## Background
Corrugated-board plants stack loose sheets on a conveyor line, and in many of them people still put the pallet under each stack. We build machines for such plants and want to offer an inline pallet inserter: an automatic palletizing machine that stores empty pallets and puts one under each stack. We expect to build 30 a year.

## Goals
- Handle stacks of up to 2,000 kg, 1,400 mm long and 1,200 mm wide, of loose sheets 3 mm thick or more, without damage to the lowest sheet.
- Palletize 40 stacks an hour.
- Accept stacks up to 100 mm off centre, and centre them across the pallet.
- Take pallets 1,100 to 1,422 mm long, 800 to 1,200 mm wide and 120 to 170 mm high.
- Accept piles of pallets of up to 270 kg from a forklift, set down no higher than 400 mm. A second pile must be able to wait.
- Aim for a manufacturing cost below €60,000.

## Constraints
- The plant's line meets one end of the machine, 820 mm above the floor. Stacks arrive there and loaded pallets leave there.
- Floor space is 12.5 m along the line by 3.1 m across, with 2.5 m of headroom. The floor is level and may be drilled for anchors, but there is no pit.
- The supply is 380 V, three phases, with 12.65 kW installed, and compressed air at 6 bar.
- The hall is dry, with much paper dust.
- The machine arrives in sections of at most 2 t, which a forklift can place.
- A stop must hold every load where it is. The stop circuit has two channels and joins that of the plant's safety fence.

The designer's answer:

X runs along the line from the housing's front face toward the plant, Y across from the centre line, and Z up from the floor.

## 1. What a loose stack allows
The full stack weighs 19.6 kN. I assume a friction of 0.35 under it, so sliding it takes 6.9 kN.

- **Clamping its sides** needs 19.6 / (2 x 0.35) = 28 kN a side, and any sheet that stands back from its neighbours drops out.
- **Pushing it straight onto a pallet** drags the lowest sheet's edge across the gaps between the boards.
- **A thin carrying plate** supports the whole sheet. It runs in under the stack, a pallet rises below, and the plate withdraws while a fixed face holds the stack back. I choose this.

## 2. Where the pallets come from
A magazine beside the bay needs at least 2,080 + 1,200 = 3,280 mm across, and 3,100 is allowed. So the stations stand in a row: infeed, dispenser, tunnel and bay. The withdrawn plate lies in a housing over the tunnel, and pallets pass beneath it.

## 3. Getting under the lowest sheet
The plate's underside is fixed at Z = 798. If the stack lay on rollers just below that, the nose's 1 mm land would meet the sheet's edge. So the order is:

1. The deck stands at 820 and draws the stack in until its rear edge overhangs the last roller by 122 mm.
2. The nose enters 62 mm under that overhang, with its underside 22 mm below the roller tops.
3. The deck sinks 23 mm and sets the edge down on the wedge.
4. A gate rises at the front, and the plate runs out under the stack.

The last four roller gaps are 76.2 mm instead of 101.6, which leaves the nose its room behind the rearmost roller.

## 4. A plate that spans the bay
The plate is 25 mm aluminium 6061-T6 on HDPE strips 1,800 mm apart. Under the full stack the moment is 19.6 kN x (1.8/4 - 1.2/8) = 5.9 kN m. Over 1,400 mm of plate that gives 40 MPa, and about 45 MPa when the stack stands over the thinner nose. Steel of equal stiffness would be 17 mm thick and weigh twice as much.

A cross strip supports the plate behind the stripping lip, which stands 1.5 mm above it, less than the thinnest sheet.

## 5. Lifting 470 mm without a pit
The lowered deck's roller tops stand at 350, so a single-stage vertical cylinder with 470 mm of stroke doesn't fit below. Scissor arms of 25 mm S355 fold flat. Keepers over their floor rollers resist uplift, and a rib stiffens the track under the deck.

## 6. Taking one pallet from a pile
A carriage hangs in two chains in a portal. Its two arms close with air cylinders, and four forks enter the second pallet and lift the rest. The lowest pallet rolls on. The forks' tips stand 100 mm clear of a 1,200 mm pallet when open and reach 100 mm under it when closed. Bolt holes at 50 mm steps set the arms for narrower pallets.

With the air gone, friction alone would keep the forks under a lifted pile, so each fork cylinder has a rod lock that clamps by spring. The locks are 75 mm long and take 150 of the 359 mm between the two cylinders.

## 7. Centring from one side
One board on a carriage pushes the stack across the plate. Its 1,600 mm travel lets it wait on either side. It can only push away from that side, so two distance sensors on the bay's end caps measure the stack as its front comes in. If the board has to cross first, the rollers halt the stack there. The push acts about 0.74 m from the chain, so the moment is 5.1 kN m. The guide blocks stand 156 mm apart on two rails and take 16 kN each sideways. With the push at the board's mid-height, 0.18 m below the chain, another 4 kN comes upright, against a static rating of about 50 kN.

## 8. What each axis needs and has

| Axis | Needs | Has |
|---|---|---|
| Feed rollers | 0.3 kN to start a pile (0.1 x 2.65 kN) | 84 N m / 0.03 m = 2.8 kN |
| Dispenser lift | 2.7 kN of pallets + about 3 kN of carriage and arms | 560 N m / 0.069 m = 8.1 kN |
| Fork arms | 0.8 kN to square a pile (0.3 x 2.65 kN) | 1.4 kN each at 5 bar |
| Deck lift | 19.6 kN + about 5.9 kN of deck | 2 x 3,848 mm² x 14 MPa x 406/1,492 = 29 kN, deck down |
| Deck rollers | 0.1 x 19.6 kN x 0.03 m x 1.4 = 82 N m at the motor, to start a stack | 200 N m |
| Plate | 0.35 x 19.6 + 0.15 x 22.6 = 10.3 kN | 765 N m / 0.069 m = 11.1 kN |
| Board | 6.9 kN | 210 N m / 0.0285 m = 7.4 kN |

The plate's 50 mm shaft sees about 107 MPa at its keyways. The 60 x 2 mm deck rollers see 69 MPa with an even share of the stack, and the rearmost up to 130 MPa from the overhang. Feed rollers carry only pallets, so 1.5 mm walls do.

## 9. Bought parts, leads and stops
Gearmotors, cylinders, power pack, chains, sprockets, sealed bearings, profile rails and controls are stock items. The plate, lift and deck shafts share one 50 mm bore and key size.

The cabinet is on the housing's far side, apart from the oil. Leads run in trays. A free loop feeds the carriage, and the deck's lead and air hoses follow a scissor arm. A stop cuts motor power, closes brakes and the holding valve, and dumps the air, which lets the forks' rod locks clamp. Without current the fork valves stand so that returning air presses the forks in, not out. Hose-burst valves hold the deck if a hose fails.

## Making
At 30 a year no die or casting pattern pays, so:

- **Frames:** sawn hollow section and laser-cut plate, welded and painted. Bolts that cross a tube get welded sleeves.
- **Guides:** profile rails lie on pads that are milled after welding.
- **Panels and covers:** laser-cut sheet, folded where it needs flanges. Blind rivet nuts give threads in thin walls.
- **Carrying plate:** plasma-cut, with a sawn wedge welded on and ground flush.
- **Scissor arms:** laser-cut, with reamed bores.
- **Shafts:** straight bar with milled keyways.
- **Rollers:** sawn tube with pressed-in bought ends.

## Assembly and service
1. Build the housing with its drawbar and tracks, then join the bay and the portal.
2. Fit scissors, cylinders and deck, then the conveyors.
3. Lower the carriage onto its masts; add arms and lift shaft.
4. Fit the plate's shaft and chains, the plate, and its motor.
5. Fit the board, controls, covers and roof.

Roller axles lift out of open slots once the covers and chain loops are off. Two hatches on the far side reach the plate's chains and the pallet guides. Motor slots, idlers and eye bolts tension the long chains and those at the motors; the roller loops and the deck's end chain run at fixed centres.

## Check against the brief
- **2,000 kg stack:** met by calculation for the plate's static strength (45 MPa against about 115 beside its weld) and the lift's force (29 kN against 25.5). Fatigue and the scissor arms' strength have still to be worked out. The drives of plate and board are open: the margin in force is only 8 % for the plate and 7 % for the board, on an assumed friction. Measure it on the buyer's board; if it is higher, they need slower gears.
- **Lowest sheet:** to be tested. It holds for one pile of whole sheets; piles that follow each other must be taken one at a time.
- **40 stacks an hour (90 s each):** to be tested. The moves are stack in 8.4 s, nose in and edge set down 1.2, plate out 6.4, deck down 8.9, pallet onto the deck 9.2, deck up 10.6 (1.42 l of oil at 8 l/min), plate back 5.0 and load out 8.5. That makes 58 s, before ramps and settling. When the board must change sides first, 1,600 mm at 104 mm/s add 15 s, which makes 73 s. The other 17 s must also be enough for the line to take the load away and bring up the next stack, because both use the same end. The buyer has yet to give the line's times.
- **100 mm off centre:** the travel is enough by calculation, if the plant's line halts with the deck's rollers; the board's force is open, as above. The board corrects only a stack that is off toward the side where it waits, so the sensors on the end caps find the offset first. From their beams to the board are 671 mm. The stack comes in at 0.27 m/s, so even a full second to halt it leaves 400 mm, and the board can cross in front of it. The signal that halts the line still has no lead in the model. The cabinet's cable entry is full, so this lead must get a socket of its own beside the fence's.
- **Pallet sizes:** met in width and height by guides, fork settings and lift. Length is open: the rear forks end 970 mm behind the pallet's front, but 145 mm blocks on a 1,100 mm pallet begin at 955. These forks must move 50 mm forward. The 225 mm step from the last tunnel roller to the deck is the weak spot for worn pallets; if they catch in trials, it needs a skid.
- **270 kg piles, set down below 400 mm, one waiting:** met. Roller tops stand at 350 and the chain cover at 362, and infeed and station have separate drives. The forklift must come from the near side or the end, because a sensor on the far side stands 403 mm high.
- **Line at 820 mm:** met, by 350 + 470 mm.
- **Floor space and headroom:** met, with 11.04 x 2.77 m and 2.25 m. There is no pit, but the anchors at the scissors' pivot must hold an estimated 13 kN of uplift.
- **Supply:** open. The motors are rated at 12.55 kW and the controls guessed at 0.1 kW, which leaves no margin; the controls' draw must be added up before release. Air is used at 5 to 6 bar.
- **Paper dust:** to be tested. Bearings are sealed and the cabinet is IP54.
- **Sections of 2 t:** to be weighed. The housing is estimated at 1.1 t without its plate, hood, cabinet and tunnel rollers. Its sills stand only 20 mm up, so it still needs places for a forklift's forks.
- **Stops:** to be tested with the plant's fence, which joins the two-channel safety relay. The feed motors have no brakes; if piles run on, they need them. A stop also dumps the fork arms' air, and the rod locks then keep the forks under a lifted pile. Each holds 1.4 kN, against the 0.8 kN with which a squared pile can push back.
- **Cost:** not costed; the parts list must be priced first. Sawn and laser-cut parts, stock drives, shared shaft sizes and air-driven forks serve it.

One more margin is thin. The pallet stops 10 mm under the plate, which sags an estimated 8 mm with the stack at the housing. A pressure switch ends the lift if they touch. The sag must be calculated with the plate's own weight; near 10 mm, the lift must end lower.

design.py (build123d, millimetres) builds the pieces and their assembly, and ends with product, the parts list, where each made piece names the folder of its shop programs. Its other words: bodies: what moves as one, the first standing still; joins: how the copies of a body hold; joints: a tree, each at 0 in the pose drawn; stops: copies that meet at the end of a range; loops: pins that close a linkage; couples: gears, screws, belts and cables; cables: drawn only; order: each copy with the way it comes from, and how far; show: about six seconds of the product at work; stands: false if it is held, hung or bolted down; mounted: what a wall, door or bench holds; carries: the load of its use; yearly: how many are made in a year; spec: the ratings, loads, sizes and flows of such a product; drives: what moves each axis; tools: tool points with their payload; tolerances: datums, sizes and fits that matter, by piece. Part 1 of 7:

FILE: design.py
"""Inline pallet inserter for stacks of corrugated board.

X runs along the line from the housing's front face toward the bay, Y across from the centre line, Z up from the floor.
From the far end: infeed, pallet dispenser, tunnel under the housing, and the bay with its lift deck, plate and board.
Each piece is followed by the places of its copies (AT) and by the screws that hold it, from which the mating holes are cut.
"""

import math
from collections import namedtuple

from build123d import *


# The rated pallet measures 1400 x 1200 x 160. ISO 6780 and EN 13698 pallets run lengthwise: 1100 to 1422 long, 800 to 1200 wide, 120 to 170 high.
PALLET_W, PALLET_H, PALLET_WIDTHS = 1200, 160, (1200, 1100, 1000, 900, 800)

# Housing
HALF_W, HOUSE_L, FRAME_TOP, BASE_Z = 1040, 2780, 1308, 20
TUBE, TUBE_WALL, LIGHT_WALL, SHEET, PANEL_T = 80, 4, 3, 2, 1.5
INNER_Y, SIDE_Y, REAR_X = HALF_W - TUBE, HALF_W - TUBE / 2, TUBE / 2 - HOUSE_L
SILL_TOP, RAIL_UNDER, ROOF_Z = BASE_Z + TUBE, FRAME_TOP - TUBE, FRAME_TOP + SHEET
MID_POST_X, MID_BEAM_Z = (-1070, -870), (560, 720)
REAR_FIELD, FRONT_FIELD = (TUBE - HOUSE_L, MID_POST_X[0]), (MID_POST_X[1], -TUBE)
ROOF_SEAM_X, ROOF_BEAM_H, SEAM = -1080, 50, 3
ROOF_BEAM_X = (REAR_X, -1900, ROOF_SEAM_X, -TUBE / 2)
PANEL_DEPTH, PANEL_LIP, PANEL_SCREW_Y = 35, 20, HALF_W - 21
MOUNT_T, BEARING_PLATE_T, BEARING_PLATE_X = 10, 12, (-545, -95)
MOUNT_Y = HALF_W - MOUNT_T - BEARING_PLATE_T
PAD_X, EYE_X = (-2730, -690), -2660
FACE_T, FACE_Z, FACE_BEAM_Z, LIP_T = 6, (826, 1152), 905, 10
BOX_X, BOX_W, BOX_H, BOX_D = -255, 300, 210, 90
SCREEN_X, SCREEN_W, SCREEN_H, BUTTON_X, BUTTON_PITCH, BUTTON_HOLE = -35, 170, 118, 108, 46, 22.5
BOX_LEAD_Y = -985
CABLE_WINDOW_X, CABLE_WINDOW_Z, CABLE_WINDOW_H = (-850, -570), 170, 90
WEAR_BEAM_W, CROSS_STRIP_X, LIP_H, LIP_GAP = 160, (-155, -25), 40, 1.5
SHOE_Y, SHOE_W, SHOE_Z, SHOE_RAMP = 280, 200, (560, 695, 790), 30
HATCH_X, HATCH_W, HATCH_H, HATCH_LAP = -2385, 500, 340, 30

# Hood
HOOD_L, HOOD_Y, HOOD_TOP, HOOD_RIDGE_Y, HOOD_EAVE_Z = 1080, 1600, 1350, 1290, 1214
VENT_AT, VENT_PITCH, VENT_COUNT = (1335, 1085), (36, 22), (5, 10)
HOOD_POST, HOOD_POST_H, HOOD_FLOOR_T, DOOR_TOP = 40, 1180, 8, 1150

# Control cabinet
CABINET_X, CABINET_Z, CABINET_D, CABINET_RIM, STANDOFF = (-1960, -1160), (40, 1040), 250, 20, 20
ENTRY_W, ENTRY_H, ENTRY_Z, ENTRY_PITCH = 500, 80, (220, 260), 30

# Bay
BAY_L, BAY_WALL, CAP_TOP, CAP_SKIRT = 2280, 140, 840, 57
BAY_Y, BAY_INNER = HALF_W - BAY_WALL / 2, HALF_W - BAY_WALL
BAY_FIELD, BAY_SILL_Z, BAY_BEAM_Z = (BAY_WALL, BAY_L - BAY_WALL), (BASE_Z, 110), (558, 778)
CAP_RAIL_W, CAP_RAIL_H, PLUG_T = 100, 60, 6
CAP_SCREW_PITCH, STIFFENER_X = 432, 1850
END_CAP_H, END_CAP_LAP, END_CAP_T = 104, 45, 4
LINE_SENSOR_X, LINE_PLATE_L, LINE_PLATE_H = 2221, 106, 46  # the sensors look across the bay's open end
SLIDEWAY_W, SLIDEWAY_T, WEAR_T = 40, 8, 12
RATING_X, RATING_Z, RATING_W, RATING_H = 1990, 620, 136, 48

# Conveyors
ROLLER_D, ROLLER_Z, AXLE_D, AXLE_FLATS = 60, 320, 15, 12
ROLLER_TOP = ROLLER_Z + ROLLER_D / 2
FEED_WALL, DECK_WALL = 1.5, 2  # the feed rollers carry only empty pallets
PITCH, WIDE_PITCH, CLOSE_PITCH = 101.6, 152.4, 76.2
RAIL_Y, RAIL_T, RAIL_FLANGE, RAIL_TOP = 830, 4, 60, 326
ROLLER_TUBE_Y, ROWS_Y, AXLE_END, FLATS_Y = (-817, 765), (783, 805), 842, RAIL_Y - 0.5
INFEED_X = [-8600 + k * PITCH for k in range(26)]
STATION_X = [INFEED_X[-1] + k * PITCH for k in range(1, 26)]
TUNNEL_X = [STATION_X[-1] + k * PITCH for k in range(1, 8)]
TUNNEL_X += [TUNNEL_X[-1] + k * WIDE_PITCH for k in range(1, 19)]
DECK_X = [2090 - k * PITCH for k in range(16, -1, -1)]
DECK_X = [DECK_X[0] - k * CLOSE_PITCH for k in range(4, 0, -1)] + DECK_X  # the rear rollers stand closer, and leave room behind them for the plate's nose
INFEED_UNDER, BEARER_TOP, BEARER_Z = 200, 110, 70
LEG, LEG_X, LEG_UNDER, LUG_T = 60, (-8610, -7630, -6090), 62, 12
FOOT_W, LEG_FOOT_W, FOOT_T = 110, 80, 10
STATION_BEARER_X, TUNNEL_BEARER_X, FRONT_BEARER_X = (-5960, -5090), (REAR_X, -1400), -327
COVER_T, COVER_TOP = 2.5, 362
FEED_GAPS = (12, 2, 1)  # the gear motors stand under these gaps of infeed, station and tunnel
FEED_CENTRES, STUB_L, STUB_ROW, CHAIN_TAKE_UP = 127, 80, 50, 10
RAIL_TIE_Z, RAIL_TIE_REACH = 240, 80
GUIDE_Y, GUIDE_X, GUIDE_Z, GUIDE_BOLT_Z, BRACKET_T = PALLET_W / 2 + 15, (-2790, -290), 405, 436, 5
GUIDE_W, GUIDE_DROP, GUIDE_FLARE_L, GUIDE_FLARE = 50, 45, 200, 15
GUIDE_ARM_Y, GUIDE_ARM_W, GUIDE_ARM_T, GUIDE_CLAMP_Y = (623, 938), 60, 8, (690, 720)
GUIDE_BRACKET_X, CELL_X, CELL_Z = -338, -251, 505
PALLET_BEAM_Z, PALLET_TOP_BEAM_X = 440, 400  # light beams: one under the top of the lowest pallet, and one over the highest where it has stopped on the deck
TRAY_Y, TRAY_L, TRAY_END, FLOOR_TRAY_X, FLOOR_TRAY_Y = 900, 1930, -220, (-40, 1200), 380
STOP_X, STOP_Z, STOP_TIE_Z, STOP_STROKE, BLADE_X, BLADE_T = -4150, 90, 160, 50, -34, 8
STOP_W, STOP_L, STOP_H, STOP_BOLTS, STOP_PORTS = 64, 148, 128, (35, 20), (20, 90)  # guided air cylinder

# Dispenser
PORTAL_X, PORTAL_L, PORTAL_Y, PORTAL_Z, PORTAL_FLANGE = -3690, 520, 1060, (30, 2248), 50
WEB_Y, CASING_X, CASING_Z, PORTAL_TIE_X = PORTAL_Y - RAIL_T, 250, (1105, 1540, 2246), 205
GUARD_X, GUARD_Y, GUARD_KNEE_Z, GUARD_TOP_Z, GUARD_MID_Z, GUARD_SLOPE = STATION_BEARER_X[0], TUBE / 2 - PORTAL_Y, 1116, 1450, 520, 28
ARM_END, ARM_Y, ARM_Z, ARM_H = -5545, 770, 540, 100
UPRIGHT_X, UPRIGHT_W, UPRIGHT_H, FLARE_L, FLARE = (-5240, -4520), 50, 245, 135, 22
PILE_SENSOR_Y = -445
LIFT_RANGE, FORK_RANGE, PILE_SENSOR_AIM = (-80, 240), (-75, 125), 22
FORK_X, FORK_W, FORK_REACH = [STOP_X + BLADE_X - behind for behind in (920, 270)], 100, 145  # both lie between the blocks of every pallet
LIFT_SHAFT_Z, LIFT_IDLER_Z, LIFT_MOTOR_Y, BEARING_PAD_T = 2000, 857, 600, 20
PACKER_T, TAKE_UP_W, TAKE_UP_H, TAKE_UP_BOLT_Z = 6, 70, 170, (-58, 58)
CARRIAGE_X, CARRIAGE_BEAM_Z, CARRIAGE_BEAM_H = PORTAL_X - 108, (740, 1070), 120
LIFT_X = CARRIAGE_X + 120 + PACKER_T
MAST_W, MAST_T, MAST_STOP_H, CHEEK_T, CHEEK_Z, MAST_ROLLER_Z = 40, 40, 80, 20, (680, 1280), (840, 1240)
FORK_RAIL_Y, FORK_RAIL_L, SLIDE_W, SLIDE_T, ROD_LUG_Y, ROD_LUG_BOLT_Z = 640, 640, 260, 15, 670, 44

# Plate
PLATE_X, PLATE_W, PLATE_T, PLATE_TOP, PLATE_STROKE = (-480, 1980), 1860, 25, 823, 2100
NOSE_L, NOSE_FLAT, NOSE_LAND, NOSE_EDGE = 170, 15, 1, (20, 7)  # the edge's bevel: length and height; the nose is a piece of its own
PLATE_UNDER = PLATE_TOP - PLATE_T
SHAFT_X, SHAFT_Z = -255, 672
PLATE_IDLER_X, PLATE_CHAIN_Y, TORQUE_ARM_L = SHAFT_X - 95 * 25.4, 830, 380
TAIL_BLOCK_X, TAIL_SCREW_Y, TAIL_GUIDE_L, TAIL_PLAY = (-2758, -2733), INNER_Y - 20, 90, 1
EYE_D, EYE_T, TENSION_BOLT_L, TAIL_PIN_D, TAIL_PIN_L = 32, 17, 110, 16, 45  # DIN 444 M16
TAIL_SLOT_Y, TAIL_SLOT_W = (TAIL_SCREW_Y - EYE_D / 2, INNER_Y - TAIL_PLAY), EYE_T + TAIL_PLAY
DRAWBAR_W, DRAWBAR_H, TRACK_W, TRACK_H, TRACK_X, TRACK_Z = 120, 40, 40, 50, (-2635, -305), 675

# Board
BOARD_X, BOARD_Y, BOARD_Z, BOARD_TUBE, BOARD_RANGE = (14, 1550), 420, (830, 1205), 50, (-1250, 350)
BOARD_CHAIN_X, BOARD_CHAIN_Z, BOARD_IDLER_Y, BOARD_DRIVE_Y = -32, 1222, -920, 890
BOARD_BEAM_X, BOARD_RAIL_Z, BOARD_RAIL_L = (-500, -TUBE / 2), 1105, 1880
NECK_W, NECK_H, WING_L, ROOT_T = 100, 25, 210, 30
BOARD_TUBE_H = 100
SADDLE_X, SADDLE_W, SADDLE_T, SADDLE_SHIFT = (-610, -6), 260, 12, 30
BOARD_MOTOR_X, DOWEL_X, DOWEL_D, DOWEL_L = -650, (-450, -90), 12, 40  # the dowels' holes are reamed through neck and carriage together
IDLER_BOLT, IDLER_WASHER, IDLER_WASHER_T = 16, (17, 40), 6  # washer DIN 7349: bore and diameter
IDLER_SLOT_L, IDLER_SLOT_Y, IDLER_EDGE_Y, IDLER_EDGE_Z, IDLER_CHEEK_T, JACK_L = 26, -1, 25, 30, 15, 20

# Deck and its scissor lift
DECK_ENDS, DECK_SIDE_Z, DECK_SIDE_T, DECK_BEAM_Z = (2, DECK_X[-1] + 56), (75, 345), 6, 130
END_BEAM_Z, COUNTER_X, DECK_LUG_Y, DECK_LUG_T = 90, 2085, (-660, -180, 115, 810), 25
DECK_LUG_X, DECK_LUG_H, HORN_H = (-90, 58), 146, (170, 212)
GATE_X, GATE_Y, GATE_Z, GATE_T, GATE_PLAY = 2028, (-762, 826), (225, 345), 10, 1
GATE_CYLINDER_Y, GATE_LEG_W, GATE_BOLT_Z = 205, 120, 195
LINE_Z, ROLLER_GAP, PALLET_GAP = 820, 1, 10  # the rollers take a stack in above the plate's nose; the plate passes over the lowered rollers, or over a pallet
DECK_LIFT, PASS_LIFT = LINE_Z - ROLLER_TOP, PLATE_UNDER - ROLLER_GAP - ROLLER_TOP
NOSE_ENTRY_X, NOSE_ROOM = 100, 10  # how far the nose goes in under the stack while the deck is right up, and its room there
STACK_BEAM_X, STACK_BEAM_Y = 105, 120  # a light beam rises between the deck's rear beam and its rearmost roller, and meets the stack's edge
END_CENTRES, DECK_CENTRES, DECK_MOTOR_Y, DECK_MOTOR_Z = 102.4, 256.8, -105, 205  # for 32 and 58 links of 08B chain
COUNTER_Z = ROLLER_Z - math.sqrt(END_CENTRES ** 2 - (DECK_X[-1] - COUNTER_X) ** 2)
DECK_MOTOR_AT = (COUNTER_X - math.sqrt(DECK_CENTRES ** 2 - (COUNTER_Z - DECK_MOTOR_Z) ** 2), DECK_MOTOR_Y, DECK_MOTOR_Z)
PIVOT_X, PIVOT_LOW, PIVOT_HIGH, SCISSOR_L, SCISSOR_T = 200, 71, 226, 1500, 25
PIN_D, PIN_PLAY, BUSH_D, BUSH_L, CLEVIS_T = 30, 0.05, 36, 30, 20
CLEVIS_GAP, END_PLAY, PILOT_L, PIVOT_BOSS_L = 36, 0.4, 30, 75
KEEPER_L, KEEPER_Y, KEEPER_T, KEEPER_PLAY, KEEPER_BOLT_PITCH = 180, (650, 720), 12, 1, 70
RAM_Y, RAM_BASE_X, RAM_EYE, YOKE_AT, YOKE_W = 560, 1250, (700, 80), 600, 120
BARREL_X, PISTON_X, DECK_TRACK_W = (62, 320), (80, 118), 150
TRACK_RIB_X, TRACK_RIB_T, TRACK_RIB_H = DECK_X[-1] - 4.5 * PITCH, 15, 50  # it stands between two rollers
FLAT_W, FLAT_T, BASE_RAIL_Y, CYLINDER_TIE_W, FLOOR_ANCHOR_X = 120, 20, 710, 160, (290, 440, 1480, 1800)

# Bought parts, and what the drives share
Chain = namedtuple("Chain", "pitch teeth roller tip tooth height width hub hub_l bore key pin")  # width: over an inner link; pin: shank, thread and its length
CHAIN_08 = Chain(12.7, 14, 8.5, 62, 7, 11.8, 11.3, 41, 45, 25, (8, 7, 45, 4), None)  # ISO 606 08B-1; key DIN 6885: width, height, length, depth
CHAIN_16 = Chain(25.4, 17, 15.9, 149, 16, 21, 25.4, 90, 50, 50, (14, 9, 45, 5.5), (8, 6, 11))  # ISO 606 16B-1
MOTOR_SEAT = CHAIN_16._replace(key=(14, 9, 125, 5.5))  # a hollow output drives two sprockets by one long key
SMALL_08 = CHAIN_08._replace(teeth=10, tip=46, hub=26)  # on the deck's rollers: chains and cover stay below the rollers' tops, so that the plate passes
LARGE_08 = CHAIN_08._replace(teeth=21, tip=90, hub=70, bore=CHAIN_16.bore, key=CHAIN_16.key)
DUPLEX_08 = CHAIN_08._replace(tooth=21, width=25.2, hub_l=40)
STRAND_PITCH, LINK_PIN_D, LINK_PIN_L, LINK_BORE, LINK_H, LINK_T = 13.92, 4.45, 31, 4.5, 10.9, (1.5, 2.4)  # ISO 606 08B-2 connecting link; its outer and middle plates
Gear = namedtuple("Gear", "half width offset motor_d motor_l holes screw encoder")
FEED_GEAR, DECK_GEAR = Gear(60, 110, 63, 150, 290, 42, 8, False), Gear(70, 130, 70, 170, 380, 50, 8, False)
BOARD_GEAR = Gear(63, 130, 75, 160, 380, 45, 8, True)
LIFT_GEAR, PLATE_GEAR = Gear(105, 160, 100, 170, 380, 75, 12, True), Gear(105, 160, 100, 220, 410, 75, 12, True)
Flange = namedtuple("Flange", "bore bolts length boss thick high ring hole")
UCFL205, UCFL210 = Flange(25, 99, 130, 68, 13, 36, 34, 16), Flange(50, 157, 197, 116, 18, 55, 63, 19)
INSERT_D, INSERT_Y, SNAP_RING_D, SNAP_RING_Y = 90, (3, 31), 96, (28, 30.5)  # bearing insert SER210
PROFILE_W, GUIDE_H, BLOCK_HOLES, BLOCK_THREAD = 28, 45, 40, 10  # profile rail HGR30 with block HGH30CA
PAD_W, PAD_T, PAD_SHOULDER = 40, 12, 4
FOLLOWER_D, STUD_D, STUD_L, STUD_SHANK, ECCENTRIC_D, ECCENTRIC_L = 52, 20, 41, 20, 24, 18  # cam followers KR52 and KRE52
FLANGE_GAP, PACK_T, BUFFER_L, BUFFER_BLOCK_T, BUFFER_RISE = 5, 3, 30, 25, 62
MAST_PLAY, TRACK_PLAY, FLANGE_PLAY, RECESS, SHAFT_SLOT = 1, 0.6, 0.8, 3, 52
BRACKET_PLATE, BOSS_D, BOSS_L, IDLER_W = 10, 50, 78, 24
IDLER_REACH = BRACKET_PLATE + BOSS_L + IDLER_W / 2
SENSOR_H, TAB_H, SLIP, COLLAR_L, SPACER_D, SPACER_WALL = 50, 23, 0.1, 14, 38, 10
ANCHOR_L, ANCHOR_W, ANCHOR_H, CLAMP_L, CLAMP_W, CLAMP_H = 76, 60, 35, 38, 60, 20
ANCHOR_SCREW_Y = 21.5
CLAMP_EYE_X, CLAMP_EYE_W, CLAMP_EYE_END, LINK_PLAY = 2 * CHAIN_08.pitch, 11.2, 31.5, 0.15  # each eye stands for an inner link of 08B chain
CLIP_D, CLIP_RISE, CLIP_REACH = 15, 10, 18
TAIL_COLLAR_Y = -(IDLER_W + COLLAR_L) / 2
PIPE_D, PIPE_WALL, GROMMET_D = 17.2, 2.9, 24
THIN_WALL, BEAM_WALL, HEAVY_T, THICK_WALL = 2.5, 5, 6, 8
THREAD_PITCH = {3: 0.5, 4: 0.7, 5: 0.8, 6: 1, 8: 1.25, 10: 1.5, 12: 1.75, 14: 2, 16: 2, 20: 2.5}
CLEARANCE = {4: 4.5, 5: 5.5, 6: 6.6, 8: 9, 10: 11, 12: 13.5, 14: 15.5, 16: 17.5, 20: 22}
WIDE_HOLES = dict.fromkeys([("Gear plate", 6), ("Deck chain cover", 6), ("Wear strip", 6)], 7.5)  # where screws stand a metre or more apart
HEX = {8: (13, 5.3), 10: (16, 6.4), 12: (18, 7.5), 14: (21, 8.8), 16: (24, 10), 20: (30, 12.5)}
RIVET_NUT = {4: (6, 10.5), 5: (7, 13), 6: (9, 17), 8: (11, 19), 10: (13, 24)}  # hole and length; the last 1.2 diameters are threaded
SCREW_NAMES = {"ISO4017": "Bolt", "ISO4762": "Cap screw", "ISO7380": "Button screw", "ISO10642": "Sunk screw", "ISO4026": "Set screw"}

X, Y, Z, ORIGIN = Vector(1, 0, 0), Vector(0, 1, 0), Vector(0, 0, 1), Vector(0, 0, 0)
CUT = Mode.SUBTRACT
ACROSS = {"X": Plane.YZ, "Y": Plane.ZX, "Z": Plane.XY}
TURNED, FLIPPED, SAME = Rot(0, 0, 180), Rot(180, 0, 0), Rot(0, 0, 0)
SIDES = (-1, 1)
Screws = namedtuple("Screws", "standard d length seats through into copies grip nuts", defaults=((), 0, ()))
AT, SCREWS, CLIPS = {}, {}, {}


# ---------------------------------------------------------------- Places and screws

def mid(span):
    return (span[0] + span[-1]) / 2


def size(span):
    return span[-1] - span[0]


def row(middle, pitch, count):
    return [middle + (k - (count - 1) / 2) * pitch for k in range(count)]


def square(a, b=None):
    return [(s * a, t * (b or a)) for s in SIDES for t in SIDES]


def facing(point, z, x=None):
    return Location(Plane(point, x_dir=x, z_dir=z))


def pair(x, y, z, near=TURNED):
    """The near and the far copy of a piece that is drawn as the far one stands."""
    return [Pos(x, -y, z) * near, Pos(x, y, z)]


def on(name, *places):
    """Places that are given on a piece, for each of its copies."""
    return [copy * place for copy in AT[name] for place in places]


def both_sides(points, y, way=1):
    """Screw seats at (x, z) on both sides of the line, with the heads outward (1) or inward (-1)."""
    return [facing((x, s * y, z), Y * s * way) for s in SIDES for x, z in points]


def added(name, places):
    """The names of further copies of a piece."""
    first = len(AT.setdefault(name, [])) + 1
    AT[name] += places
    return [f"{name}-{first + k}" for k in range(len(places))]


def screws(job, standard, d, length, seats, through=(), into=(), grip=0):
    """A set of screws: the seats of their heads, the pieces that they pass and those that are tapped for them.

    A wall that is thinner than the screw takes blind rivet nuts instead, the grip below the heads.
    """
    nuts = added(f"Rivet nut M{d}", [seat * Pos(0, 0, -grip) for seat in seats]) if grip else []
    SCREWS[job] = Screws(standard, d, length, seats, through, into, added(f"{SCREW_NAMES[standard]} M{d}x{length}", seats), grip, nuts)


def openings(job, d, depth, seats, through):
    """Plain holes, of an M d screw's clearance, for a sleeve or a driver."""
    SCREWS[job] = Screws("plain", d, depth, seats, through, ())


def under(job, grip):
    return [seat * Pos(0, 0, -grip) * FLIPPED for seat in SCREWS[job].seats]


def clips(job, places, into, thin=True):
    """Cable clips with their screws; each place lies on the cable, which runs along its Y."""
    CLIPS[job] = added("Cable clip", places)
    screws(job, "ISO7380", 6, 20, [q * Pos(CLIP_REACH, 0, SHEET - CLIP_RISE) for q in places], into=into, grip=SHEET * thin)


# The bolt heads on the mounting panel and the rail caps
MOUNT_BOLT_X, MOUNT_BOLT_Z = row(mid(BEARING_PLATE_X), 380, 2), (128, 675)
GUIDE_BOLT_X, CELL_BOLT_X = row(GUIDE_BRACKET_X, 136, 2), row(CELL_X, 152, 2)
BEARER_BOLT_X, BEARER_BOLT_Z, CAP_SCREW_Z = row(FRONT_BEARER_X, 138, 2), 76, CAP_TOP - 43

# Other rows of screws and guides
COVER_SCREW_X, STOP_ROD_Y, LID_SCREW_Y = row(0, 1000, 3), row(0, 55, 3), row(0, 900, 3)
CARRIAGE_SCREW_Y, MAST_STOP_BOLT_Z, LIFT_SWITCH_Z = row(0, 870, 3), (36, 66), (620, 1500)
ROOF_SCREW_X, REAR_SCREW_Z, PANEL_SCREW_Z, BAY_BOLT_Z = (-2600, -1900, -1130, -1030, -480), row(930, 330, 3), 170, (200, 340, 575)
LIP_SCREW_Y, CROSS_STRIP_SCREW_Y, STRIP_SCREW_X = row(0, 420, 5), row(0, 440, 5), row(0, 540, 5)
PLATE_SCREW_Y, TRACK_SCREW_PITCH, BOARD_BLOCK_Y, NECK_BOLT_X = row(0, 220, 8), 385, row(BOARD_Y + SADDLE_SHIFT, 156, 2), row(-330, 120, 4)
BOX_BOLT_X, HOOD_SCREW_Z, DOOR_SCREW_Z = row(BOX_X, 150, 2), (270, 770), row(580, 520, 3)


# ---------------------------------------------------------------- Features, used inside BuildPart

def block(x, y, z, mode=Mode.ADD):
    """A box; each size is (from, to), or a length about the origin."""
    spans = [sorted(s) if isinstance(s, tuple) else (-s / 2, s / 2) for s in (x, y, z)]
    with Locations(tuple(map(mid, spans))):
        Box(*map(size, spans), mode=mode)


def rod(d, way, span, *points, mode=Mode.ADD):
    """Cylinders through the points, over (from, to) along the way, or over a length about them."""
    start, end = span if isinstance(span, tuple) else (-span / 2, span / 2)
    with Locations(*[facing(Vector(p) + way * (start + end) / 2, way) for p in points or [ORIGIN]]):
        Cylinder(d / 2, abs(end - start), mode=mode)


def bore(d, way, span, point=ORIGIN, lead=1):
    """A through bore with a lead-in chamfer at both mouths."""
    ends = span if isinstance(span, tuple) else (-span / 2, span / 2)
    rod(d, way, span, point, mode=CUT)
    with Locations(*[facing(Vector(point) + way * (end - s * lead / 2), way * s) for s, end in zip(SIDES, ends)]):
        Cone(d / 2, d / 2 + lead, lead, mode=CUT)


def slot(length, width, plane, depth):
    with BuildSketch(plane) as outline:
        SlotOverall(length, width)
    extrude(outline.sketch, depth, both=True, mode=CUT)


def take_up_slots(d, points, way, t):
    """Slots through a plate that lies across Y, in which M d bolts shift to tension a chain."""
    for x, z in points:
        slot(CLEARANCE[d] + CHAIN_TAKE_UP, CLEARANCE[d], Plane((x, 0, z), x_dir=way, z_dir=Y), t)


def plate(corners, t, plane, radius=0):
    with BuildSketch(plane) as outline:
        Polygon(*corners, align=None)
        if radius:
            fillet(outline.vertices(), radius)
    extrude(outline.sketch, t / 2, both=True)


def link(eyes, t, plane, mode=Mode.ADD):
    """A plate round a row of circles (x, radius), with straight flanks from one to the next."""
    with BuildSketch(plane) as outline:
        for (a, r), (b, q) in zip(eyes, eyes[1:]):
            sin = (r - q) / (b - a)
            cos = math.sqrt(1 - sin * sin)
            Polygon((a + r * sin, -r * cos), (b + q * sin, -q * cos), (b + q * sin, q * cos), (a + r * sin, r * cos), align=None)
        for x, r in eyes:
            with Locations((x, 0)):
                Circle(r)
    extrude(outline.sketch, t / 2, both=True, mode=mode)


def box_tube(axis, x, y, z, wall=TUBE_WALL, mitres=(0, 0)):
    """A hollow section about the origin. A mitre leans an end toward the next axis, about the centre line."""
    length, w, h = {"X": (x, y, z), "Y": (y, z, x), "Z": (z, x, y)}[axis]
    plane = ACROSS[axis]
    with BuildSketch(plane) as section:
        RectangleRounded(w, h, wall)
        Rectangle(w - 2 * wall, h - 2 * wall, mode=CUT)
    extrude(section.sketch, length / 2 + w * any(mitres), both=True)
    for s, angle in zip(SIDES, mitres) if any(mitres) else ():
        normal = (plane.z_dir - plane.x_dir * math.tan(math.radians(angle))) * s
        split(bisect_by=Plane(plane.z_dir * s * length / 2, z_dir=normal), keep=Keep.BOTTOM)


def bend_radius(t):
    return max(t, 3) if t < 6 else 1.5 * t


def folded(line, t, length, plane):
    """Sheet that is bent along a line of corners; the metal lies to the line's left."""
    points = [Vector(p) for p in line]
    lefts = [Z.cross(b - a).normalized() for a, b in zip(points, points[1:])]
    turns = list(zip([lefts[0], *lefts], [*lefts, lefts[-1]]))
    others = [p + (a + b) * (t / (1 + a.dot(b))) for p, (a, b) in zip(points, turns)]
    with BuildSketch(plane) as section:
        Polygon(*points, *others[::-1], align=None)
        for point, other, (a, b) in list(zip(points, others, turns))[1:-1]:
            outer, inner = (point, other) if a.cross(b).Z > 0 else (other, point)
            fillet(section.vertices().sort_by_distance(inner)[0], bend_radius(t))
            fillet(section.vertices().sort_by_distance(outer)[0], bend_radius(t) + t)
    extrude(section.sketch, length / 2, both=True)


def tray(length, height, depth, t, lip=None, open_end=False):
    """A panel whose face lies at y = 0, with flanges toward -y and relieved corners."""
    a, b, relief, lip = length / 2, height / 2, bend_radius(t) + 1.5 * t, lip or depth
    folded([(a, -depth), (a, 0), (-a, 0), (-a, -depth)][:4 - open_end], t, height - 2 * relief, Plane.XY)
    folded([(-lip, -b), (0, -b), (0, b), (-lip, b)], t, length - relief * (2 - open_end), Plane.YZ.offset(-relief / 2 * open_end))


def screw_holes(p, name):
    """The clearance holes, countersinks and tapped holes of the screws that meet this piece."""
    box = p.part.bounding_box()
    low, high = tuple(box.min), tuple(box.max)
    meets = lambda a, b: all(min(u, v) < h + 0.1 and max(u, v) > l - 0.1 for u, v, l, h in zip(a, b, low, high))
    for s in SCREWS.values():
        if name not in (*s.through, *s.into):
            continue
        seats = [Plane(place.inverse() * seat) for place in AT[name] for seat in s.seats]
        seats = {tuple(round(c, 1) for c in q.origin): q for q in seats if meets(q.origin, q.origin - q.z_dir * s.length)}
        if not seats:
            continue
        d, depth = (WIDE_HOLES.get((name, s.d), CLEARANCE[s.d]), s.length) if name in s.through else (RIVET_NUT[s.d][0], s.grip + 10) if s.grip else (s.d, s.length + 10)
        with Locations(*[q.location for q in seats.values()]):
            Cylinder(d / 2, depth, align=(Align.CENTER, Align.CENTER, Align.MAX), mode=CUT)
            if s.standard == "ISO10642" and name in s.through[:1]:
                rim = 1.12 * s.d + RECESS
                with Locations((0, 0, RECESS)):
                    Cone(d / 2, rim, rim - d / 2, align=(Align.CENTER, Align.CENTER, Align.MAX), mode=CUT)


def key_seat(chain, centre, along, side):
    width, _, length, depth = chain.key
    slot(length, width, Plane(Vector(centre) + side * chain.bore / 2, x_dir=along, z_dir=side), depth)


def keyed_bore(chain, span):
    width, height, _, depth = chain.key
    bore(chain.bore + SLIP, Y, span)
    block(width, span, (0, chain.bore / 2 + height - depth + 0.3), CUT)


def pitch_radius(chain):
    return chain.pitch / 2 / math.sin(math.pi / chain.teeth)


def key_offset(chain):
    """From a sprocket's teeth to the middle of its hub."""
    return (chain.hub_l - chain.tooth) / 2


def chain_groove(chain):
    """Width and depth of the groove that takes the inner link at each end of a chain."""
    return chain.width + 0.4, chain.height + 0.8


def teeth(chain, y=0):
    with BuildSketch(Plane.XZ.offset(-y)) as wheel:
        Circle(chain.tip / 2)
        with PolarLocations(pitch_radius(chain), chain.teeth):
            r = chain.roller / 2
            Circle(r, mode=CUT)
            Polygon((-0.4 * r, -0.9 * r), (r, -1.5 * r), (r, 1.5 * r), (-0.4 * r, 0.9 * r), align=None, mode=CUT)
    extrude(wheel.sketch, chain.tooth / 2, both=True)


def hexagon(flats, height):
    with BuildSketch() as outline:
        RegularPolygon(flats / 2, 6, major_radius=False)
    extrude(outline.sketch, height)


# ---------------------------------------------------------------- Standard parts and bought units

def make_screw(standard, d, length):
    with BuildPart() as p:
        rod(d, Z, (-length, 0))
        top = {"ISO4762": d, "ISO7380": 0.55 * d}.get(standard, 0)
        if standard == "ISO4017":
            hexagon(*HEX[d])
        elif standard == "ISO4762":
            rod({4: 7, 5: 8.5}.get(d, 1.5 * d + 1), Z, (0, top))
        elif standard == "ISO7380":
            Cone(0.875 * d, 0.45 * d, top, align=(Align.CENTER, Align.CENTER, Align.MIN))
        elif standard == "ISO10642":
            Cone(d / 2, 1.12 * d, 0.62 * d, align=(Align.CENTER, Align.CENTER, Align.MAX))
        if standard != "ISO4017":
            with BuildSketch(Plane.XY.offset(top)):
                RegularPolygon(0.3 * d, 6)
            extrude(amount=-0.4 * d, mode=CUT)
    return p.part


def make_nut(d, flats, height):
    with BuildPart() as p:
        hexagon(flats, height)
        Hole(d / 2)
    return p.part


def make_rivet_nut(d):
    hole, length = RIVET_NUT[d]
    with BuildPart() as p:
        rod(hole, Z, (-length, 0))  # it has a flush rim and a knurl, and is upset behind the wall
        Hole(d / 2)
    return p.part


def make_dowel(d, length):
    with BuildPart() as p:
        rod(d, Z, (0, length))
        chamfer(p.edges().filter_by(GeomType.CIRCLE), d / 10)
    return p.part


def make_shim(hole, d, t):
    """A shim washer or a pack of them; the thickness is chosen at fitting, to suit the weldment."""
    with BuildPart() as p:
        rod(d, Z, (0, t))
        Hole((hole + SLIP) / 2)
    return p.part


def make_link_pin(chain, length):
    """An ISO 7379 shoulder screw: only its hardened and ground shank lies in the chain and the anchor."""
    d, thread_d, thread_l = chain.pin
    with BuildPart() as p:
        rod(1.5 * d + 1, Z, (0, 0.7 * d))
        rod(d - 0.03, Z, (-length, 0))
        rod(thread_d, Z, (-length - thread_l, 0))
        with BuildSketch(Plane.XY.offset(0.7 * d)):
            RegularPolygon(0.3 * d, 6)
        extrude(amount=-0.4 * d, mode=CUT)
    return p.part


def make_cable_clip():
    with BuildPart() as p:
        rod(2 * CLIP_RISE - 1, Y, CLIP_D)
        block((0, CLIP_REACH + 8), CLIP_D, (-CLIP_RISE, SHEET - CLIP_RISE))
        rod(CLIP_D, Y, CLIP_D, mode=CUT)
        rod(CLEARANCE[6], Z, (-CLIP_RISE, 0), (CLIP_REACH, 0, 0), mode=CUT)
    return p.part


def make_chain(chain, centres, name=None):
    """A roller chain round two sprockets, one at the origin and one along X."""
    r, plane = pitch_radius(chain), Plane((centres / 2, 0, 0), x_dir=X, z_dir=-Y)
    with BuildPart() as p:
        with BuildSketch(plane):
            SlotCenterToCenter(centres, 2 * r + chain.height)
            SlotCenterToCenter(centres, 2 * r - chain.height, mode=CUT)
        extrude(amount=chain.width / 2, both=True)
        rod(chain.tip + 0.3, Y, chain.tooth + 1, ORIGIN, X * centres, mode=CUT)
        with Locations(*[(x, 0, 0) for x in row(centres / 2, chain.pitch, int(centres / chain.pitch) - 1)]):
            Box(chain.pitch - chain.roller, chain.tooth, 2 * chain.tip, mode=CUT)
        screw_holes(p, name)
    return p.part


def make_step_chain(first, second, centres):
    """The same, round two sprockets of different sizes."""
    wheels = ((0, first), (centres, second))
    with BuildPart() as p:
        for s, mode in ((1, Mode.ADD), (-1, CUT)):
            link([(x, pitch_radius(wheel) + s * wheel.height / 2) for x, wheel in wheels], first.width, Plane.XZ, mode)
        for x, wheel in wheels:
            rod(wheel.tip + 0.3, Y, wheel.tooth + 1, X * x, mode=CUT)
        with Locations(*[(x, 0, 0) for x in row(centres / 2, first.pitch, int(centres / first.pitch) - 1)]):
            Box(first.pitch - first.roller, first.tooth, first.tip + second.tip, mode=CUT)
    return p.part


def between(a, b):
    """The place of a chain round two sprockets whose axes lie along Y."""
    way = (Vector(b) - Vector(a)).normalized()
    return facing(a, way.cross(Y), way)


def make_sprocket(chain, twin=0):
    span = (-chain.tooth / 2 - twin, chain.hub_l - chain.tooth / 2)
    with BuildPart() as p:
        rod(chain.hub, Y, span)
        for y in {0, -twin}:
            teeth(chain, y)
        keyed_bore(chain, span)
        rod(6, X, (0, chain.hub / 2), (0, span[1] - 9, 0), mode=CUT)
    return p.part


def make_key(chain):
    width, height, length, depth = chain.key
    with BuildPart() as p:
        with BuildSketch(Plane.XY.offset(chain.bore / 2 - depth)):
            SlotOverall(length, width, rotation=90)
        extrude(amount=height)
    return p.part


def make_idler(chain, bolt):
    with BuildPart() as p:
        teeth(chain)
        rod(chain.hub, Y, IDLER_W - 4)
        rod(bolt + 12 + SLIP, Y, IDLER_W, mode=CUT)
    return p.part


def make_idler_hub(bolt):
    with BuildPart() as p:
        rod(bolt + 12, Y, IDLER_W)
        bore(bolt + 0.3, Y, IDLER_W, lead=0.5)
    return p.part


def make_tail_idler_ring():
    span = (-IDLER_W / 2 - COLLAR_L, IDLER_W / 2)
    with BuildPart() as p:
        rod(CHAIN_16.bore + 12, Y, span)
        bore(CHAIN_16.bore + SLIP, Y, span)
        rod(6, Z, (0, CHAIN_16.bore), (0, TAIL_COLLAR_Y, 0), mode=CUT)
    return p.part


def make_flange_bearing(unit):
    end = (unit.length - unit.bolts) / 2
    with BuildPart() as p:
        link([(-unit.bolts / 2, end), (0, unit.boss / 2), (unit.bolts / 2, end)], unit.thick, Plane.XZ.offset(-unit.thick / 2))
        rod(unit.boss - 4, Y, (0, unit.high - 12))
        rod(unit.ring + SLIP, Y, (0, unit.high), mode=CUT)
        rod(unit.hole, Y, (0, unit.thick), *[(s * unit.bolts / 2, 0, 0) for s in SIDES], mode=CUT)
    return p.part


def make_bearing_insert():
    with BuildPart() as p:
        rod(INSERT_D + 0.03, Y, INSERT_Y)
        chamfer(p.edges().filter_by(GeomType.CIRCLE).sort_by(Axis.Y)[0], 1)
        rod(SNAP_RING_D, Y, SNAP_RING_Y)
        rod(UCFL210.ring + SLIP, Y, INSERT_Y, mode=CUT)
    return p.part


def make_bearing_ring(unit):
    with BuildPart() as p:
        rod(unit.ring, Y, (3, unit.high))
        bore(unit.bore + SLIP, Y, (3, unit.high))
        rod(6, Z, (0, unit.ring), (0, unit.high - 6, 0), mode=CUT)
    return p.part


def terminal(gear):
    """Where the lead is plugged into a gear motor's terminal box, from +X."""
    return Vector(gear.half + 185, -gear.motor_d / 2 - 20, -gear.offset)


def make_gear_motor(gear):
    """A worm gearbox round the Y axis, and its finned motor along +X with terminal box, brake cowl and encoder."""
    axis, start, r = Vector(0, 0, -gear.offset), gear.half + 30, gear.motor_d / 2
    end = start + gear.motor_l
    with BuildPart() as p:
        block(2 * gear.half, gear.width, (-gear.offset - 0.7 * gear.half, gear.half))
        fillet(p.edges().filter_by(Axis.Y), 15)
        rod(0.7 * gear.width, X, (-gear.half - 6, start), axis)
        rod(gear.motor_d - 20, X, (start, end), axis)
        rod(gear.motor_d, X, (start, start + 12), axis)
        rod(gear.motor_d, X, (start + 200, end), axis)
        chamfer(p.edges().filter_by(GeomType.CIRCLE).sort_by(Axis.X)[-1], 12)
        with BuildSketch(Plane(axis + X * (start + 20), x_dir=Y, z_dir=X)):
            with PolarLocations(r - 7, 16):
                Rectangle(12, 4)
        extrude(amount=170)
        block((start + 40, start + 140), (-r - 42, 18 - r), (-gear.offset - 45, 45 - gear.offset))
        rod(24, X, (-16, 0), terminal(gear))  # keyed M23 socket
        rod(18, X, (-2, 0), terminal(gear), mode=CUT)
        rod(4, X, (-16, 0), terminal(gear) + Z * 12)
        if gear.encoder:
            rod(58, X, (end, end + 45), axis)
        rod(gear.half * 0.7 + SLIP, Y, gear.width, mode=CUT)
        for s in SIDES:
            rod(gear.screw, Y * s, (gear.width / 2 - 24, gear.width / 2), *[(x, 0, z) for x, z in square(gear.holes)], mode=CUT)
    return p.part


def collar_y(gear):
    return -(gear.width + COLLAR_L) / 2


def make_hollow_output(gear, chain):
    span = (-gear.width / 2 - COLLAR_L, gear.width / 2 - 1)
    with BuildPart() as p:
        rod(gear.half * 0.7, Y, span)
        keyed_bore(chain, span)
        rod(6, -Z, (0, gear.half), (0, collar_y(gear), 0), mode=CUT)
    return p.part


def make_stub_output(gear):
    with BuildPart() as p:
        rod(gear.half * 0.7, Y, gear.width - 2)
        rod(CHAIN_08.bore, Y, (0, gear.width / 2 + STUB_L))
        chamfer(p.edges().sort_by(Axis.Y)[-1], 1)
        key_seat(CHAIN_08, (0, gear.width / 2 + STUB_ROW - key_offset(CHAIN_08), 0), Y, Z)
    return p.part


def gear_seats(gear, side):
    return [facing((x, side * (gear.width / 2 + BRACKET_PLATE), z), Y * side) for x, z in square(gear.holes)]


def make_profile_rail(length, holes):
    with BuildPart() as p:
        block(PROFILE_W, length, (0, 26))
        for s in SIDES:
            block((s * 10, s * 14), length, (9, 17), CUT)
        with Locations(*[(0, y, 26) for y in holes]):
            CounterBoreHole(4.5, 7, 12)
    return p.part


def rail_pad(name, length):
    """A bar on a beam; the rail's seat, its datum shoulder and its holes are machined after welding, with the other rails' in one set-up."""
    with BuildPart() as p:
        block(PAD_W, length, (-PAD_T, PAD_SHOULDER))
        block((-PROFILE_W / 2, PAD_W), length, (0, PAD_SHOULDER), CUT)
        screw_holes(p, name)
    return p.part


def make_guide_block():
    with BuildPart() as p:
        block(60, 70, (6, GUIDE_H))
        block(58, 97, (6, GUIDE_H - 2))  # end seals
        block(PROFILE_W + SLIP, 97, (17 - SLIP / 2, 26 + SLIP / 2), CUT)
        block(20 + SLIP, 97, (6, 20), CUT)
        block(30, 97, (6, 10), CUT)
        rod(8, Z, (GUIDE_H - BLOCK_THREAD, GUIDE_H), *square(BLOCK_HOLES / 2), mode=CUT)
    return p.part


def make_track_roller(flange):
    """A cam follower; the flanged ones have an eccentric collar, which shifts them 1 mm either way."""
    with BuildPart() as p:
        rod(FOLLOWER_D, Z, (0, 25))
        chamfer(p.edges().sort_by(Axis.Z)[-1], 1)
        if flange:
            rod(FOLLOWER_D + 2 * flange, Z, (0, FLANGE_GAP - FLANGE_PLAY))
            rod(ECCENTRIC_D, Z, (-ECCENTRIC_L, 0))
        rod(STUD_D, Z, (-STUD_L, 0))
        with BuildSketch(Plane.XY.offset(25)):
            RegularPolygon(5, 6, major_radius=False)
        extrude(amount=-8, mode=CUT)
    return p.part


def flanged_rollers(name, cheek, points):
    """Each roller stands on a shim pack, which sets the gauge, and has its nut behind the cheek."""
    AT[f"{name} shim"] = on(cheek, *[facing(q, Y) for q in points])
    AT[name] = on(f"{name} shim", Pos(0, 0, PACK_T))
    AT[f"{name} nut"] = on(f"{name} shim", Pos(0, 0, -CHEEK_T) * FLIPPED)


def make_buffer():
    with BuildPart() as p:
        rod(40, Z, (0, BUFFER_L))
        chamfer(p.edges().sort_by(Axis.Z)[-1], 2)
        rod(8, Z, (-14, 0))
    return p.part


def make_levelling_foot(width):
    """An M16 stem that turns, by its hexagon, on a flat square plate with two anchor holes."""
    with BuildPart() as p:
        block(width, width, (0, FOOT_T))
        fillet(p.edges().filter_by(Axis.Z), 5)
        rod(CLEARANCE[12], Z, (0, FOOT_T), *[(s * (width / 2 - 15), width / 2 - 15, 0) for s in SIDES], mode=CUT)
        rod(36, Z, (FOOT_T, FOOT_T + 6))
        hexagon(HEX[16][0], FOOT_T + 18)
        rod(16, Z, (0, 100))
    return p.part


def make_sensor():
    """An M18 barrel that looks along +Z from the origin, with an M12 socket behind."""
    with BuildPart() as p:
        rod(18, Z, (-50, 0))
        rod(12, Z, (-60, -50))
    return p.part


def make_device(w, h, d, ways):
    """Control gear on two lugs, with a window and a row of sockets at each end of its face."""
    with BuildPart() as p:
        block(w, h, (0, d))
        chamfer(p.edges().group_by(Axis.Z)[-1], 2)
        block(18, h + 36, (0, 3))
        rod(CLEARANCE[5], Z, (0, 3), *[(0, s * (h / 2 + 10), 0) for s in SIDES], mode=CUT)
        block(0.6 * w, 0.3 * h, (d - 1, d), CUT)
        with Locations((0, 0, d)), GridLocations((w - 10) / ways, h - 22, ways, 2):
            Box(6, 8, 12, mode=CUT)
    return p.part


def device_seats(name, h):
    return on(name, *[Pos(0, s * (h / 2 + 10), 3) for s in SIDES])


# ---------------------------------------------------------------- Rollers and conveyors

def roller_tube(wall):
    with BuildPart() as p:
        rod(ROLLER_D, Y, size(ROLLER_TUBE_Y))
        rod(ROLLER_D - 2 * wall, Y, size(ROLLER_TUBE_Y), mode=CUT)
    return p.part

def make_feed_roller_tube():
    return roller_tube(FEED_WALL)


def make_deck_roller_tube():
    return roller_tube(DECK_WALL)


def make_roller_axle():
    with BuildPart() as p:
        rod(AXLE_D, Y, 2 * AXLE_END)
        for s, t in square(1):
            block((s * AXLE_FLATS / 2, s * AXLE_D), (t * FLATS_Y, t * AXLE_END), AXLE_D, CUT)
    return p.part


def make_roller_cap(wall):
    end = ROLLER_TUBE_Y[0]
    with BuildPart() as p:
        rod(ROLLER_D - 2 * wall + 0.08, Y, (end, end + 25))
        rod(ROLLER_D, Y, (end - 8, end))
        rod(22, Y, (-FLATS_Y, end))
        rod(AXLE_D + SLIP, Y, 2 * RAIL_Y, mode=CUT)
    return p.part


def make_roller_head(wall, chain):
    end = ROLLER_TUBE_Y[1]
    with BuildPart() as p:
        rod(ROLLER_D - 2 * wall + 0.08, Y, (end - 30, end))
        rod(ROLLER_D, Y, (end, end + 4))
        rod(chain.hub, Y, (end, RAIL_Y - 14))
        rod(22, Y, (end, FLATS_Y))
        for y in ROWS_Y:
            teeth(chain, y)
        rod(AXLE_D + SLIP, Y, 2 * RAIL_Y, mode=CUT)
    return p.part


FEEDS, FEED_X = {"infeed": INFEED_X, "station": STATION_X, "tunnel": TUNNEL_X}, INFEED_X + STATION_X + TUNNEL_X
AT["Feed roller tube"] = [Pos(x, mid(ROLLER_TUBE_Y), ROLLER_Z) for x in FEED_X]
AT["Deck roller tube"] = [Pos(x, -mid(ROLLER_TUBE_Y), ROLLER_Z) for x in DECK_X]
AT["Roller axle"] = [Pos(x, 0, ROLLER_Z) for x in FEED_X] + [Pos(x, 0, ROLLER_Z) * TURNED for x in DECK_X]
AT["Roller cap"] = AT["Roller head"] = AT["Roller axle"][:len(FEED_X)]
AT["Deck roller cap"] = AT["Deck roller head"] = AT["Roller axle"][len(FEED_X):]


def side_rail(xs, length, bottom, top=RAIL_TOP, t=RAIL_T, middle=None):
    """A rail with its inner face at y = 0, a foot that turns inward, and an open slot for each axle at z = 0."""
    folded([(t - RAIL_FLANGE, bottom - ROLLER_Z), (t, bottom - ROLLER_Z), (t, top - ROLLER_Z)], t, length, Plane.YZ)
    a, b = AXLE_FLATS / 2 + 0.2, top - ROLLER_Z
    with BuildSketch(Plane.XZ) as slots:
        with Locations(*[(x - (middle or mid(xs)), 0) for x in xs]):
            Polygon((-a, -AXLE_D / 2), (a, -AXLE_D / 2), (a, b - 2), (a + 2, b), (-a - 2, b), (-a, b - 2), align=None)
    extrude(slots.sketch, t, both=True, mode=CUT)


def rail_length(xs):
    return size(xs) + PITCH - SEAM


def make_infeed_rail():
    with BuildPart() as p:
        side_rail(INFEED_X, rail_length(INFEED_X), INFEED_UNDER)
        block(120, (-RAIL_FLANGE, -12), (INFEED_UNDER - ROLLER_Z, 0), CUT)  # clears the motor's sprocket
        screw_holes(p, "Infeed rail")
    return p.part


def make_station_rail():
    with BuildPart() as p:
        side_rail(STATION_X, rail_length(STATION_X), BEARER_TOP)
        screw_holes(p, "Station rail")
    return p.part


def make_far_tunnel_rail():
    with BuildPart() as p:
        side_rail(TUNNEL_X, rail_length(TUNNEL_X), BEARER_TOP)
        screw_holes(p, "Far tunnel rail")
    return p.part


def make_near_tunnel_rail():
    with BuildPart() as p:
        side_rail(TUNNEL_X, rail_length(TUNNEL_X), BEARER_TOP)
        mirror(about=Plane.XZ, mode=Mode.REPLACE)
        screw_holes(p, "Near tunnel rail")
    return p.part


def make_splice_plate():
    with BuildPart() as p:
        block(110, BRACKET_PLATE, 44)
        screw_holes(p, "Splice plate")
    return p.part


RAILS = ("Infeed rail", "Station rail", "Near tunnel rail", "Far tunnel rail")
AT["Infeed rail"] = pair(mid(INFEED_X), RAIL_Y, ROLLER_Z)
AT["Station rail"] = pair(mid(STATION_X), RAIL_Y, ROLLER_Z)
AT["Near tunnel rail"] = [Pos(mid(TUNNEL_X), -RAIL_Y, ROLLER_Z)]
AT["Far tunnel rail"] = [Pos(mid(TUNNEL_X), RAIL_Y, ROLLER_Z)]
AT["Splice plate"] = [q for xs in (INFEED_X, STATION_X) for q in pair(xs[-1] + PITCH / 2, RAIL_Y - BRACKET_PLATE / 2, 245)]
screws("splices", "ISO4017", 10, 16, on("Splice plate", *[facing((s * 35, BRACKET_PLATE / 2 + RAIL_T, 0), Y) for s in SIDES]), RAILS, ["Splice plate"])


def make_leg():
    with BuildPart() as p:
        box_tube("Z", LEG, LEG, INFEED_UNDER - LEG_UNDER, LIGHT_WALL)
    return p.part


def make_leg_plate():
    with BuildPart() as p:
        block(LEG, LEG, (-LUG_T, 0))
        Hole(CLEARANCE[16] / 2)
    return p.part


def make_leg_tie():
    with BuildPart() as p:
        box_tube("Y", 40, 2 * LEG_Y - LEG, 40, LIGHT_WALL)
    return p.part


LEG_Y = RAIL_Y + RAIL_T - LEG / 2
AT["Leg"] = [q for x in LEG_X for q in pair(x, LEG_Y, (INFEED_UNDER + LEG_UNDER) / 2)]
AT["Leg plate"] = [q for x in LEG_X for q in pair(x, LEG_Y, LEG_UNDER)]
AT["Leg tie"] = [Pos(x, 0, LEG_UNDER + 30) for x in LEG_X]


def make_station_bearer():
    with BuildPart() as p:
        box_tube("Y", TUBE, 2 * (PORTAL_Y - TUBE), TUBE, LIGHT_WALL)
        screw_holes(p, "Station bearer")
    return p.part


def make_foot_lug():
    with BuildPart() as p:
        plate([(-35, -LUG_REACH), (35, -LUG_REACH), (35, 10), (18, 28), (-18, 28), (-35, 10)], LUG_T, Plane.XY.offset(-LUG_T / 2))
        Hole(8)
    return p.part


LUG_REACH = 55
AT["Station bearer"] = [Pos(x, 0, BEARER_Z) for x in STATION_BEARER_X]
AT["Foot lug"] = [q for s in SIDES for q in pair(PORTAL_X + s * PORTAL_TIE_X, PORTAL_Y + LUG_REACH, LEG_UNDER)]
AT["Foot lug"] += [Pos(GUARD_X, -PORTAL_Y - LUG_REACH, LEG_UNDER) * TURNED]
AT["Foot lug"] += [Pos(x - TUBE / 2 - LUG_REACH, 935, LEG_UNDER) * Rot(0, 0, 90) for x in STATION_BEARER_X]
AT["Leg foot"], AT["Levelling foot"] = (on(seat, Pos(0, 0, -LEG_UNDER)) for seat in ("Leg plate", "Foot lug"))
AT["Foot nut"] = on("Leg plate", Pos(0, 0, -LUG_T) * FLIPPED) + AT["Foot lug"]


def chain_cover(xs, t=COVER_T, top=COVER_TOP, width=66):
    """An angle over the sprockets; its holes close the axle slots on the chain side."""
    folded([(t, -50), (t, top - ROLLER_Z), (-width, top - ROLLER_Z)], t, rail_length(xs), Plane.YZ)
    rod(AXLE_D + 2, Y, 10, *[(x - mid(xs), 0, 0) for x in xs], mode=CUT)


def make_infeed_chain_cover():
    with BuildPart() as p:
        chain_cover(INFEED_X)
        screw_holes(p, "Infeed chain cover")
    return p.part


def make_station_chain_cover():
    with BuildPart() as p:
        chain_cover(STATION_X)
        screw_holes(p, "Station chain cover")
    return p.part


def make_tunnel_chain_cover():
    with BuildPart() as p:
        chain_cover(TUNNEL_X)
        screw_holes(p, "Tunnel chain cover")
    return p.part


def make_deck_chain_cover():
    with BuildPart() as p:
        chain_cover([-x for x in reversed(DECK_X)], PANEL_T, ROLLER_TOP - 0.5, 62)
        screw_holes(p, "Deck chain cover")
    return p.part


COVERS = ("Infeed chain cover", "Station chain cover", "Tunnel chain cover")
COVER_SEATS = [facing((x, COVER_T, -34), Y) for x in COVER_SCREW_X]
for cover, xs in zip(COVERS, FEEDS.values()):
    AT[cover] = [Pos(mid(xs), RAIL_Y + RAIL_T, ROLLER_Z)]
AT["Deck chain cover"] = [Pos(mid(DECK_X), -RAIL_Y - DECK_SIDE_T, ROLLER_Z) * TURNED]
screws("chain covers", "ISO7380", 6, 20, [q for cover in COVERS for q in on(cover, *COVER_SEATS)], COVERS, RAILS, COVER_T)
screws("deck chain cover", "ISO7380", 6, 10, on("Deck chain cover", *[q * Pos(0, 0, PANEL_T - COVER_T) for q in COVER_SEATS]), ["Deck chain cover"], ["Deck side"])


def make_rail_tie():
    with BuildPart() as p:
        box_tube("Y", LEG, 2 * RAIL_Y, LEG, LIGHT_WALL)
    return p.part


def make_feed_motor_plate():
    a = FEED_GEAR.half
    with BuildPart() as p:
        plate([(-RAIL_TIE_REACH, 10), (-a, -a), (a, -a), (a, a), (-RAIL_TIE_REACH, a)], BRACKET_PLATE, Plane.XZ)
        slot(2 * a + SHAFT_SLOT, SHAFT_SLOT, Plane((0, 0, a), x_dir=Z, z_dir=Y), BRACKET_PLATE)  # the motor lifts out between its two plates
        take_up_slots(FEED_GEAR.screw, square(FEED_GEAR.holes), Z, BRACKET_PLATE)
    return p.part


# Each conveyor has a motor of its own, so that a pile can wait on the infeed.
# It drives the two rollers above it, and loops pass the drive on from roller to roller
FEED_MOTOR_X = [xs[gap] + PITCH / 2 for xs, gap in zip(FEEDS.values(), FEED_GAPS)]
FEED_MOTOR_Y = ROWS_Y[0] - STUB_ROW - FEED_GEAR.width / 2
FEED_MOTOR_Z = ROLLER_Z - math.sqrt(FEED_CENTRES ** 2 - (PITCH / 2) ** 2)
INFEED_CLIPS = [(x, LEG_Y - 10, INFEED_UNDER - CLIP_RISE) for x in (-6700, -6400)]
AT["Feed motor"] = AT["Feed motor shaft"] = [Pos(x, FEED_MOTOR_Y, FEED_MOTOR_Z) for x in FEED_MOTOR_X]
AT["Feed motor plate"] = on("Feed motor", *[Pos(0, s * (FEED_GEAR.width + BRACKET_PLATE) / 2, 0) for s in SIDES])
AT["Rail tie"] = [Pos(x - RAIL_TIE_REACH - LEG / 2, 0, RAIL_TIE_Z) for x in FEED_MOTOR_X]
AT["Twin sprocket"] = [Pos(x, ROWS_Y[0], FEED_MOTOR_Z) * TURNED for x in FEED_MOTOR_X]
AT["Feed chain"] = [between((x, y, FEED_MOTOR_Z), (x + s * PITCH / 2, y, ROLLER_Z)) for x in FEED_MOTOR_X for s, y in zip(SIDES, ROWS_Y)]
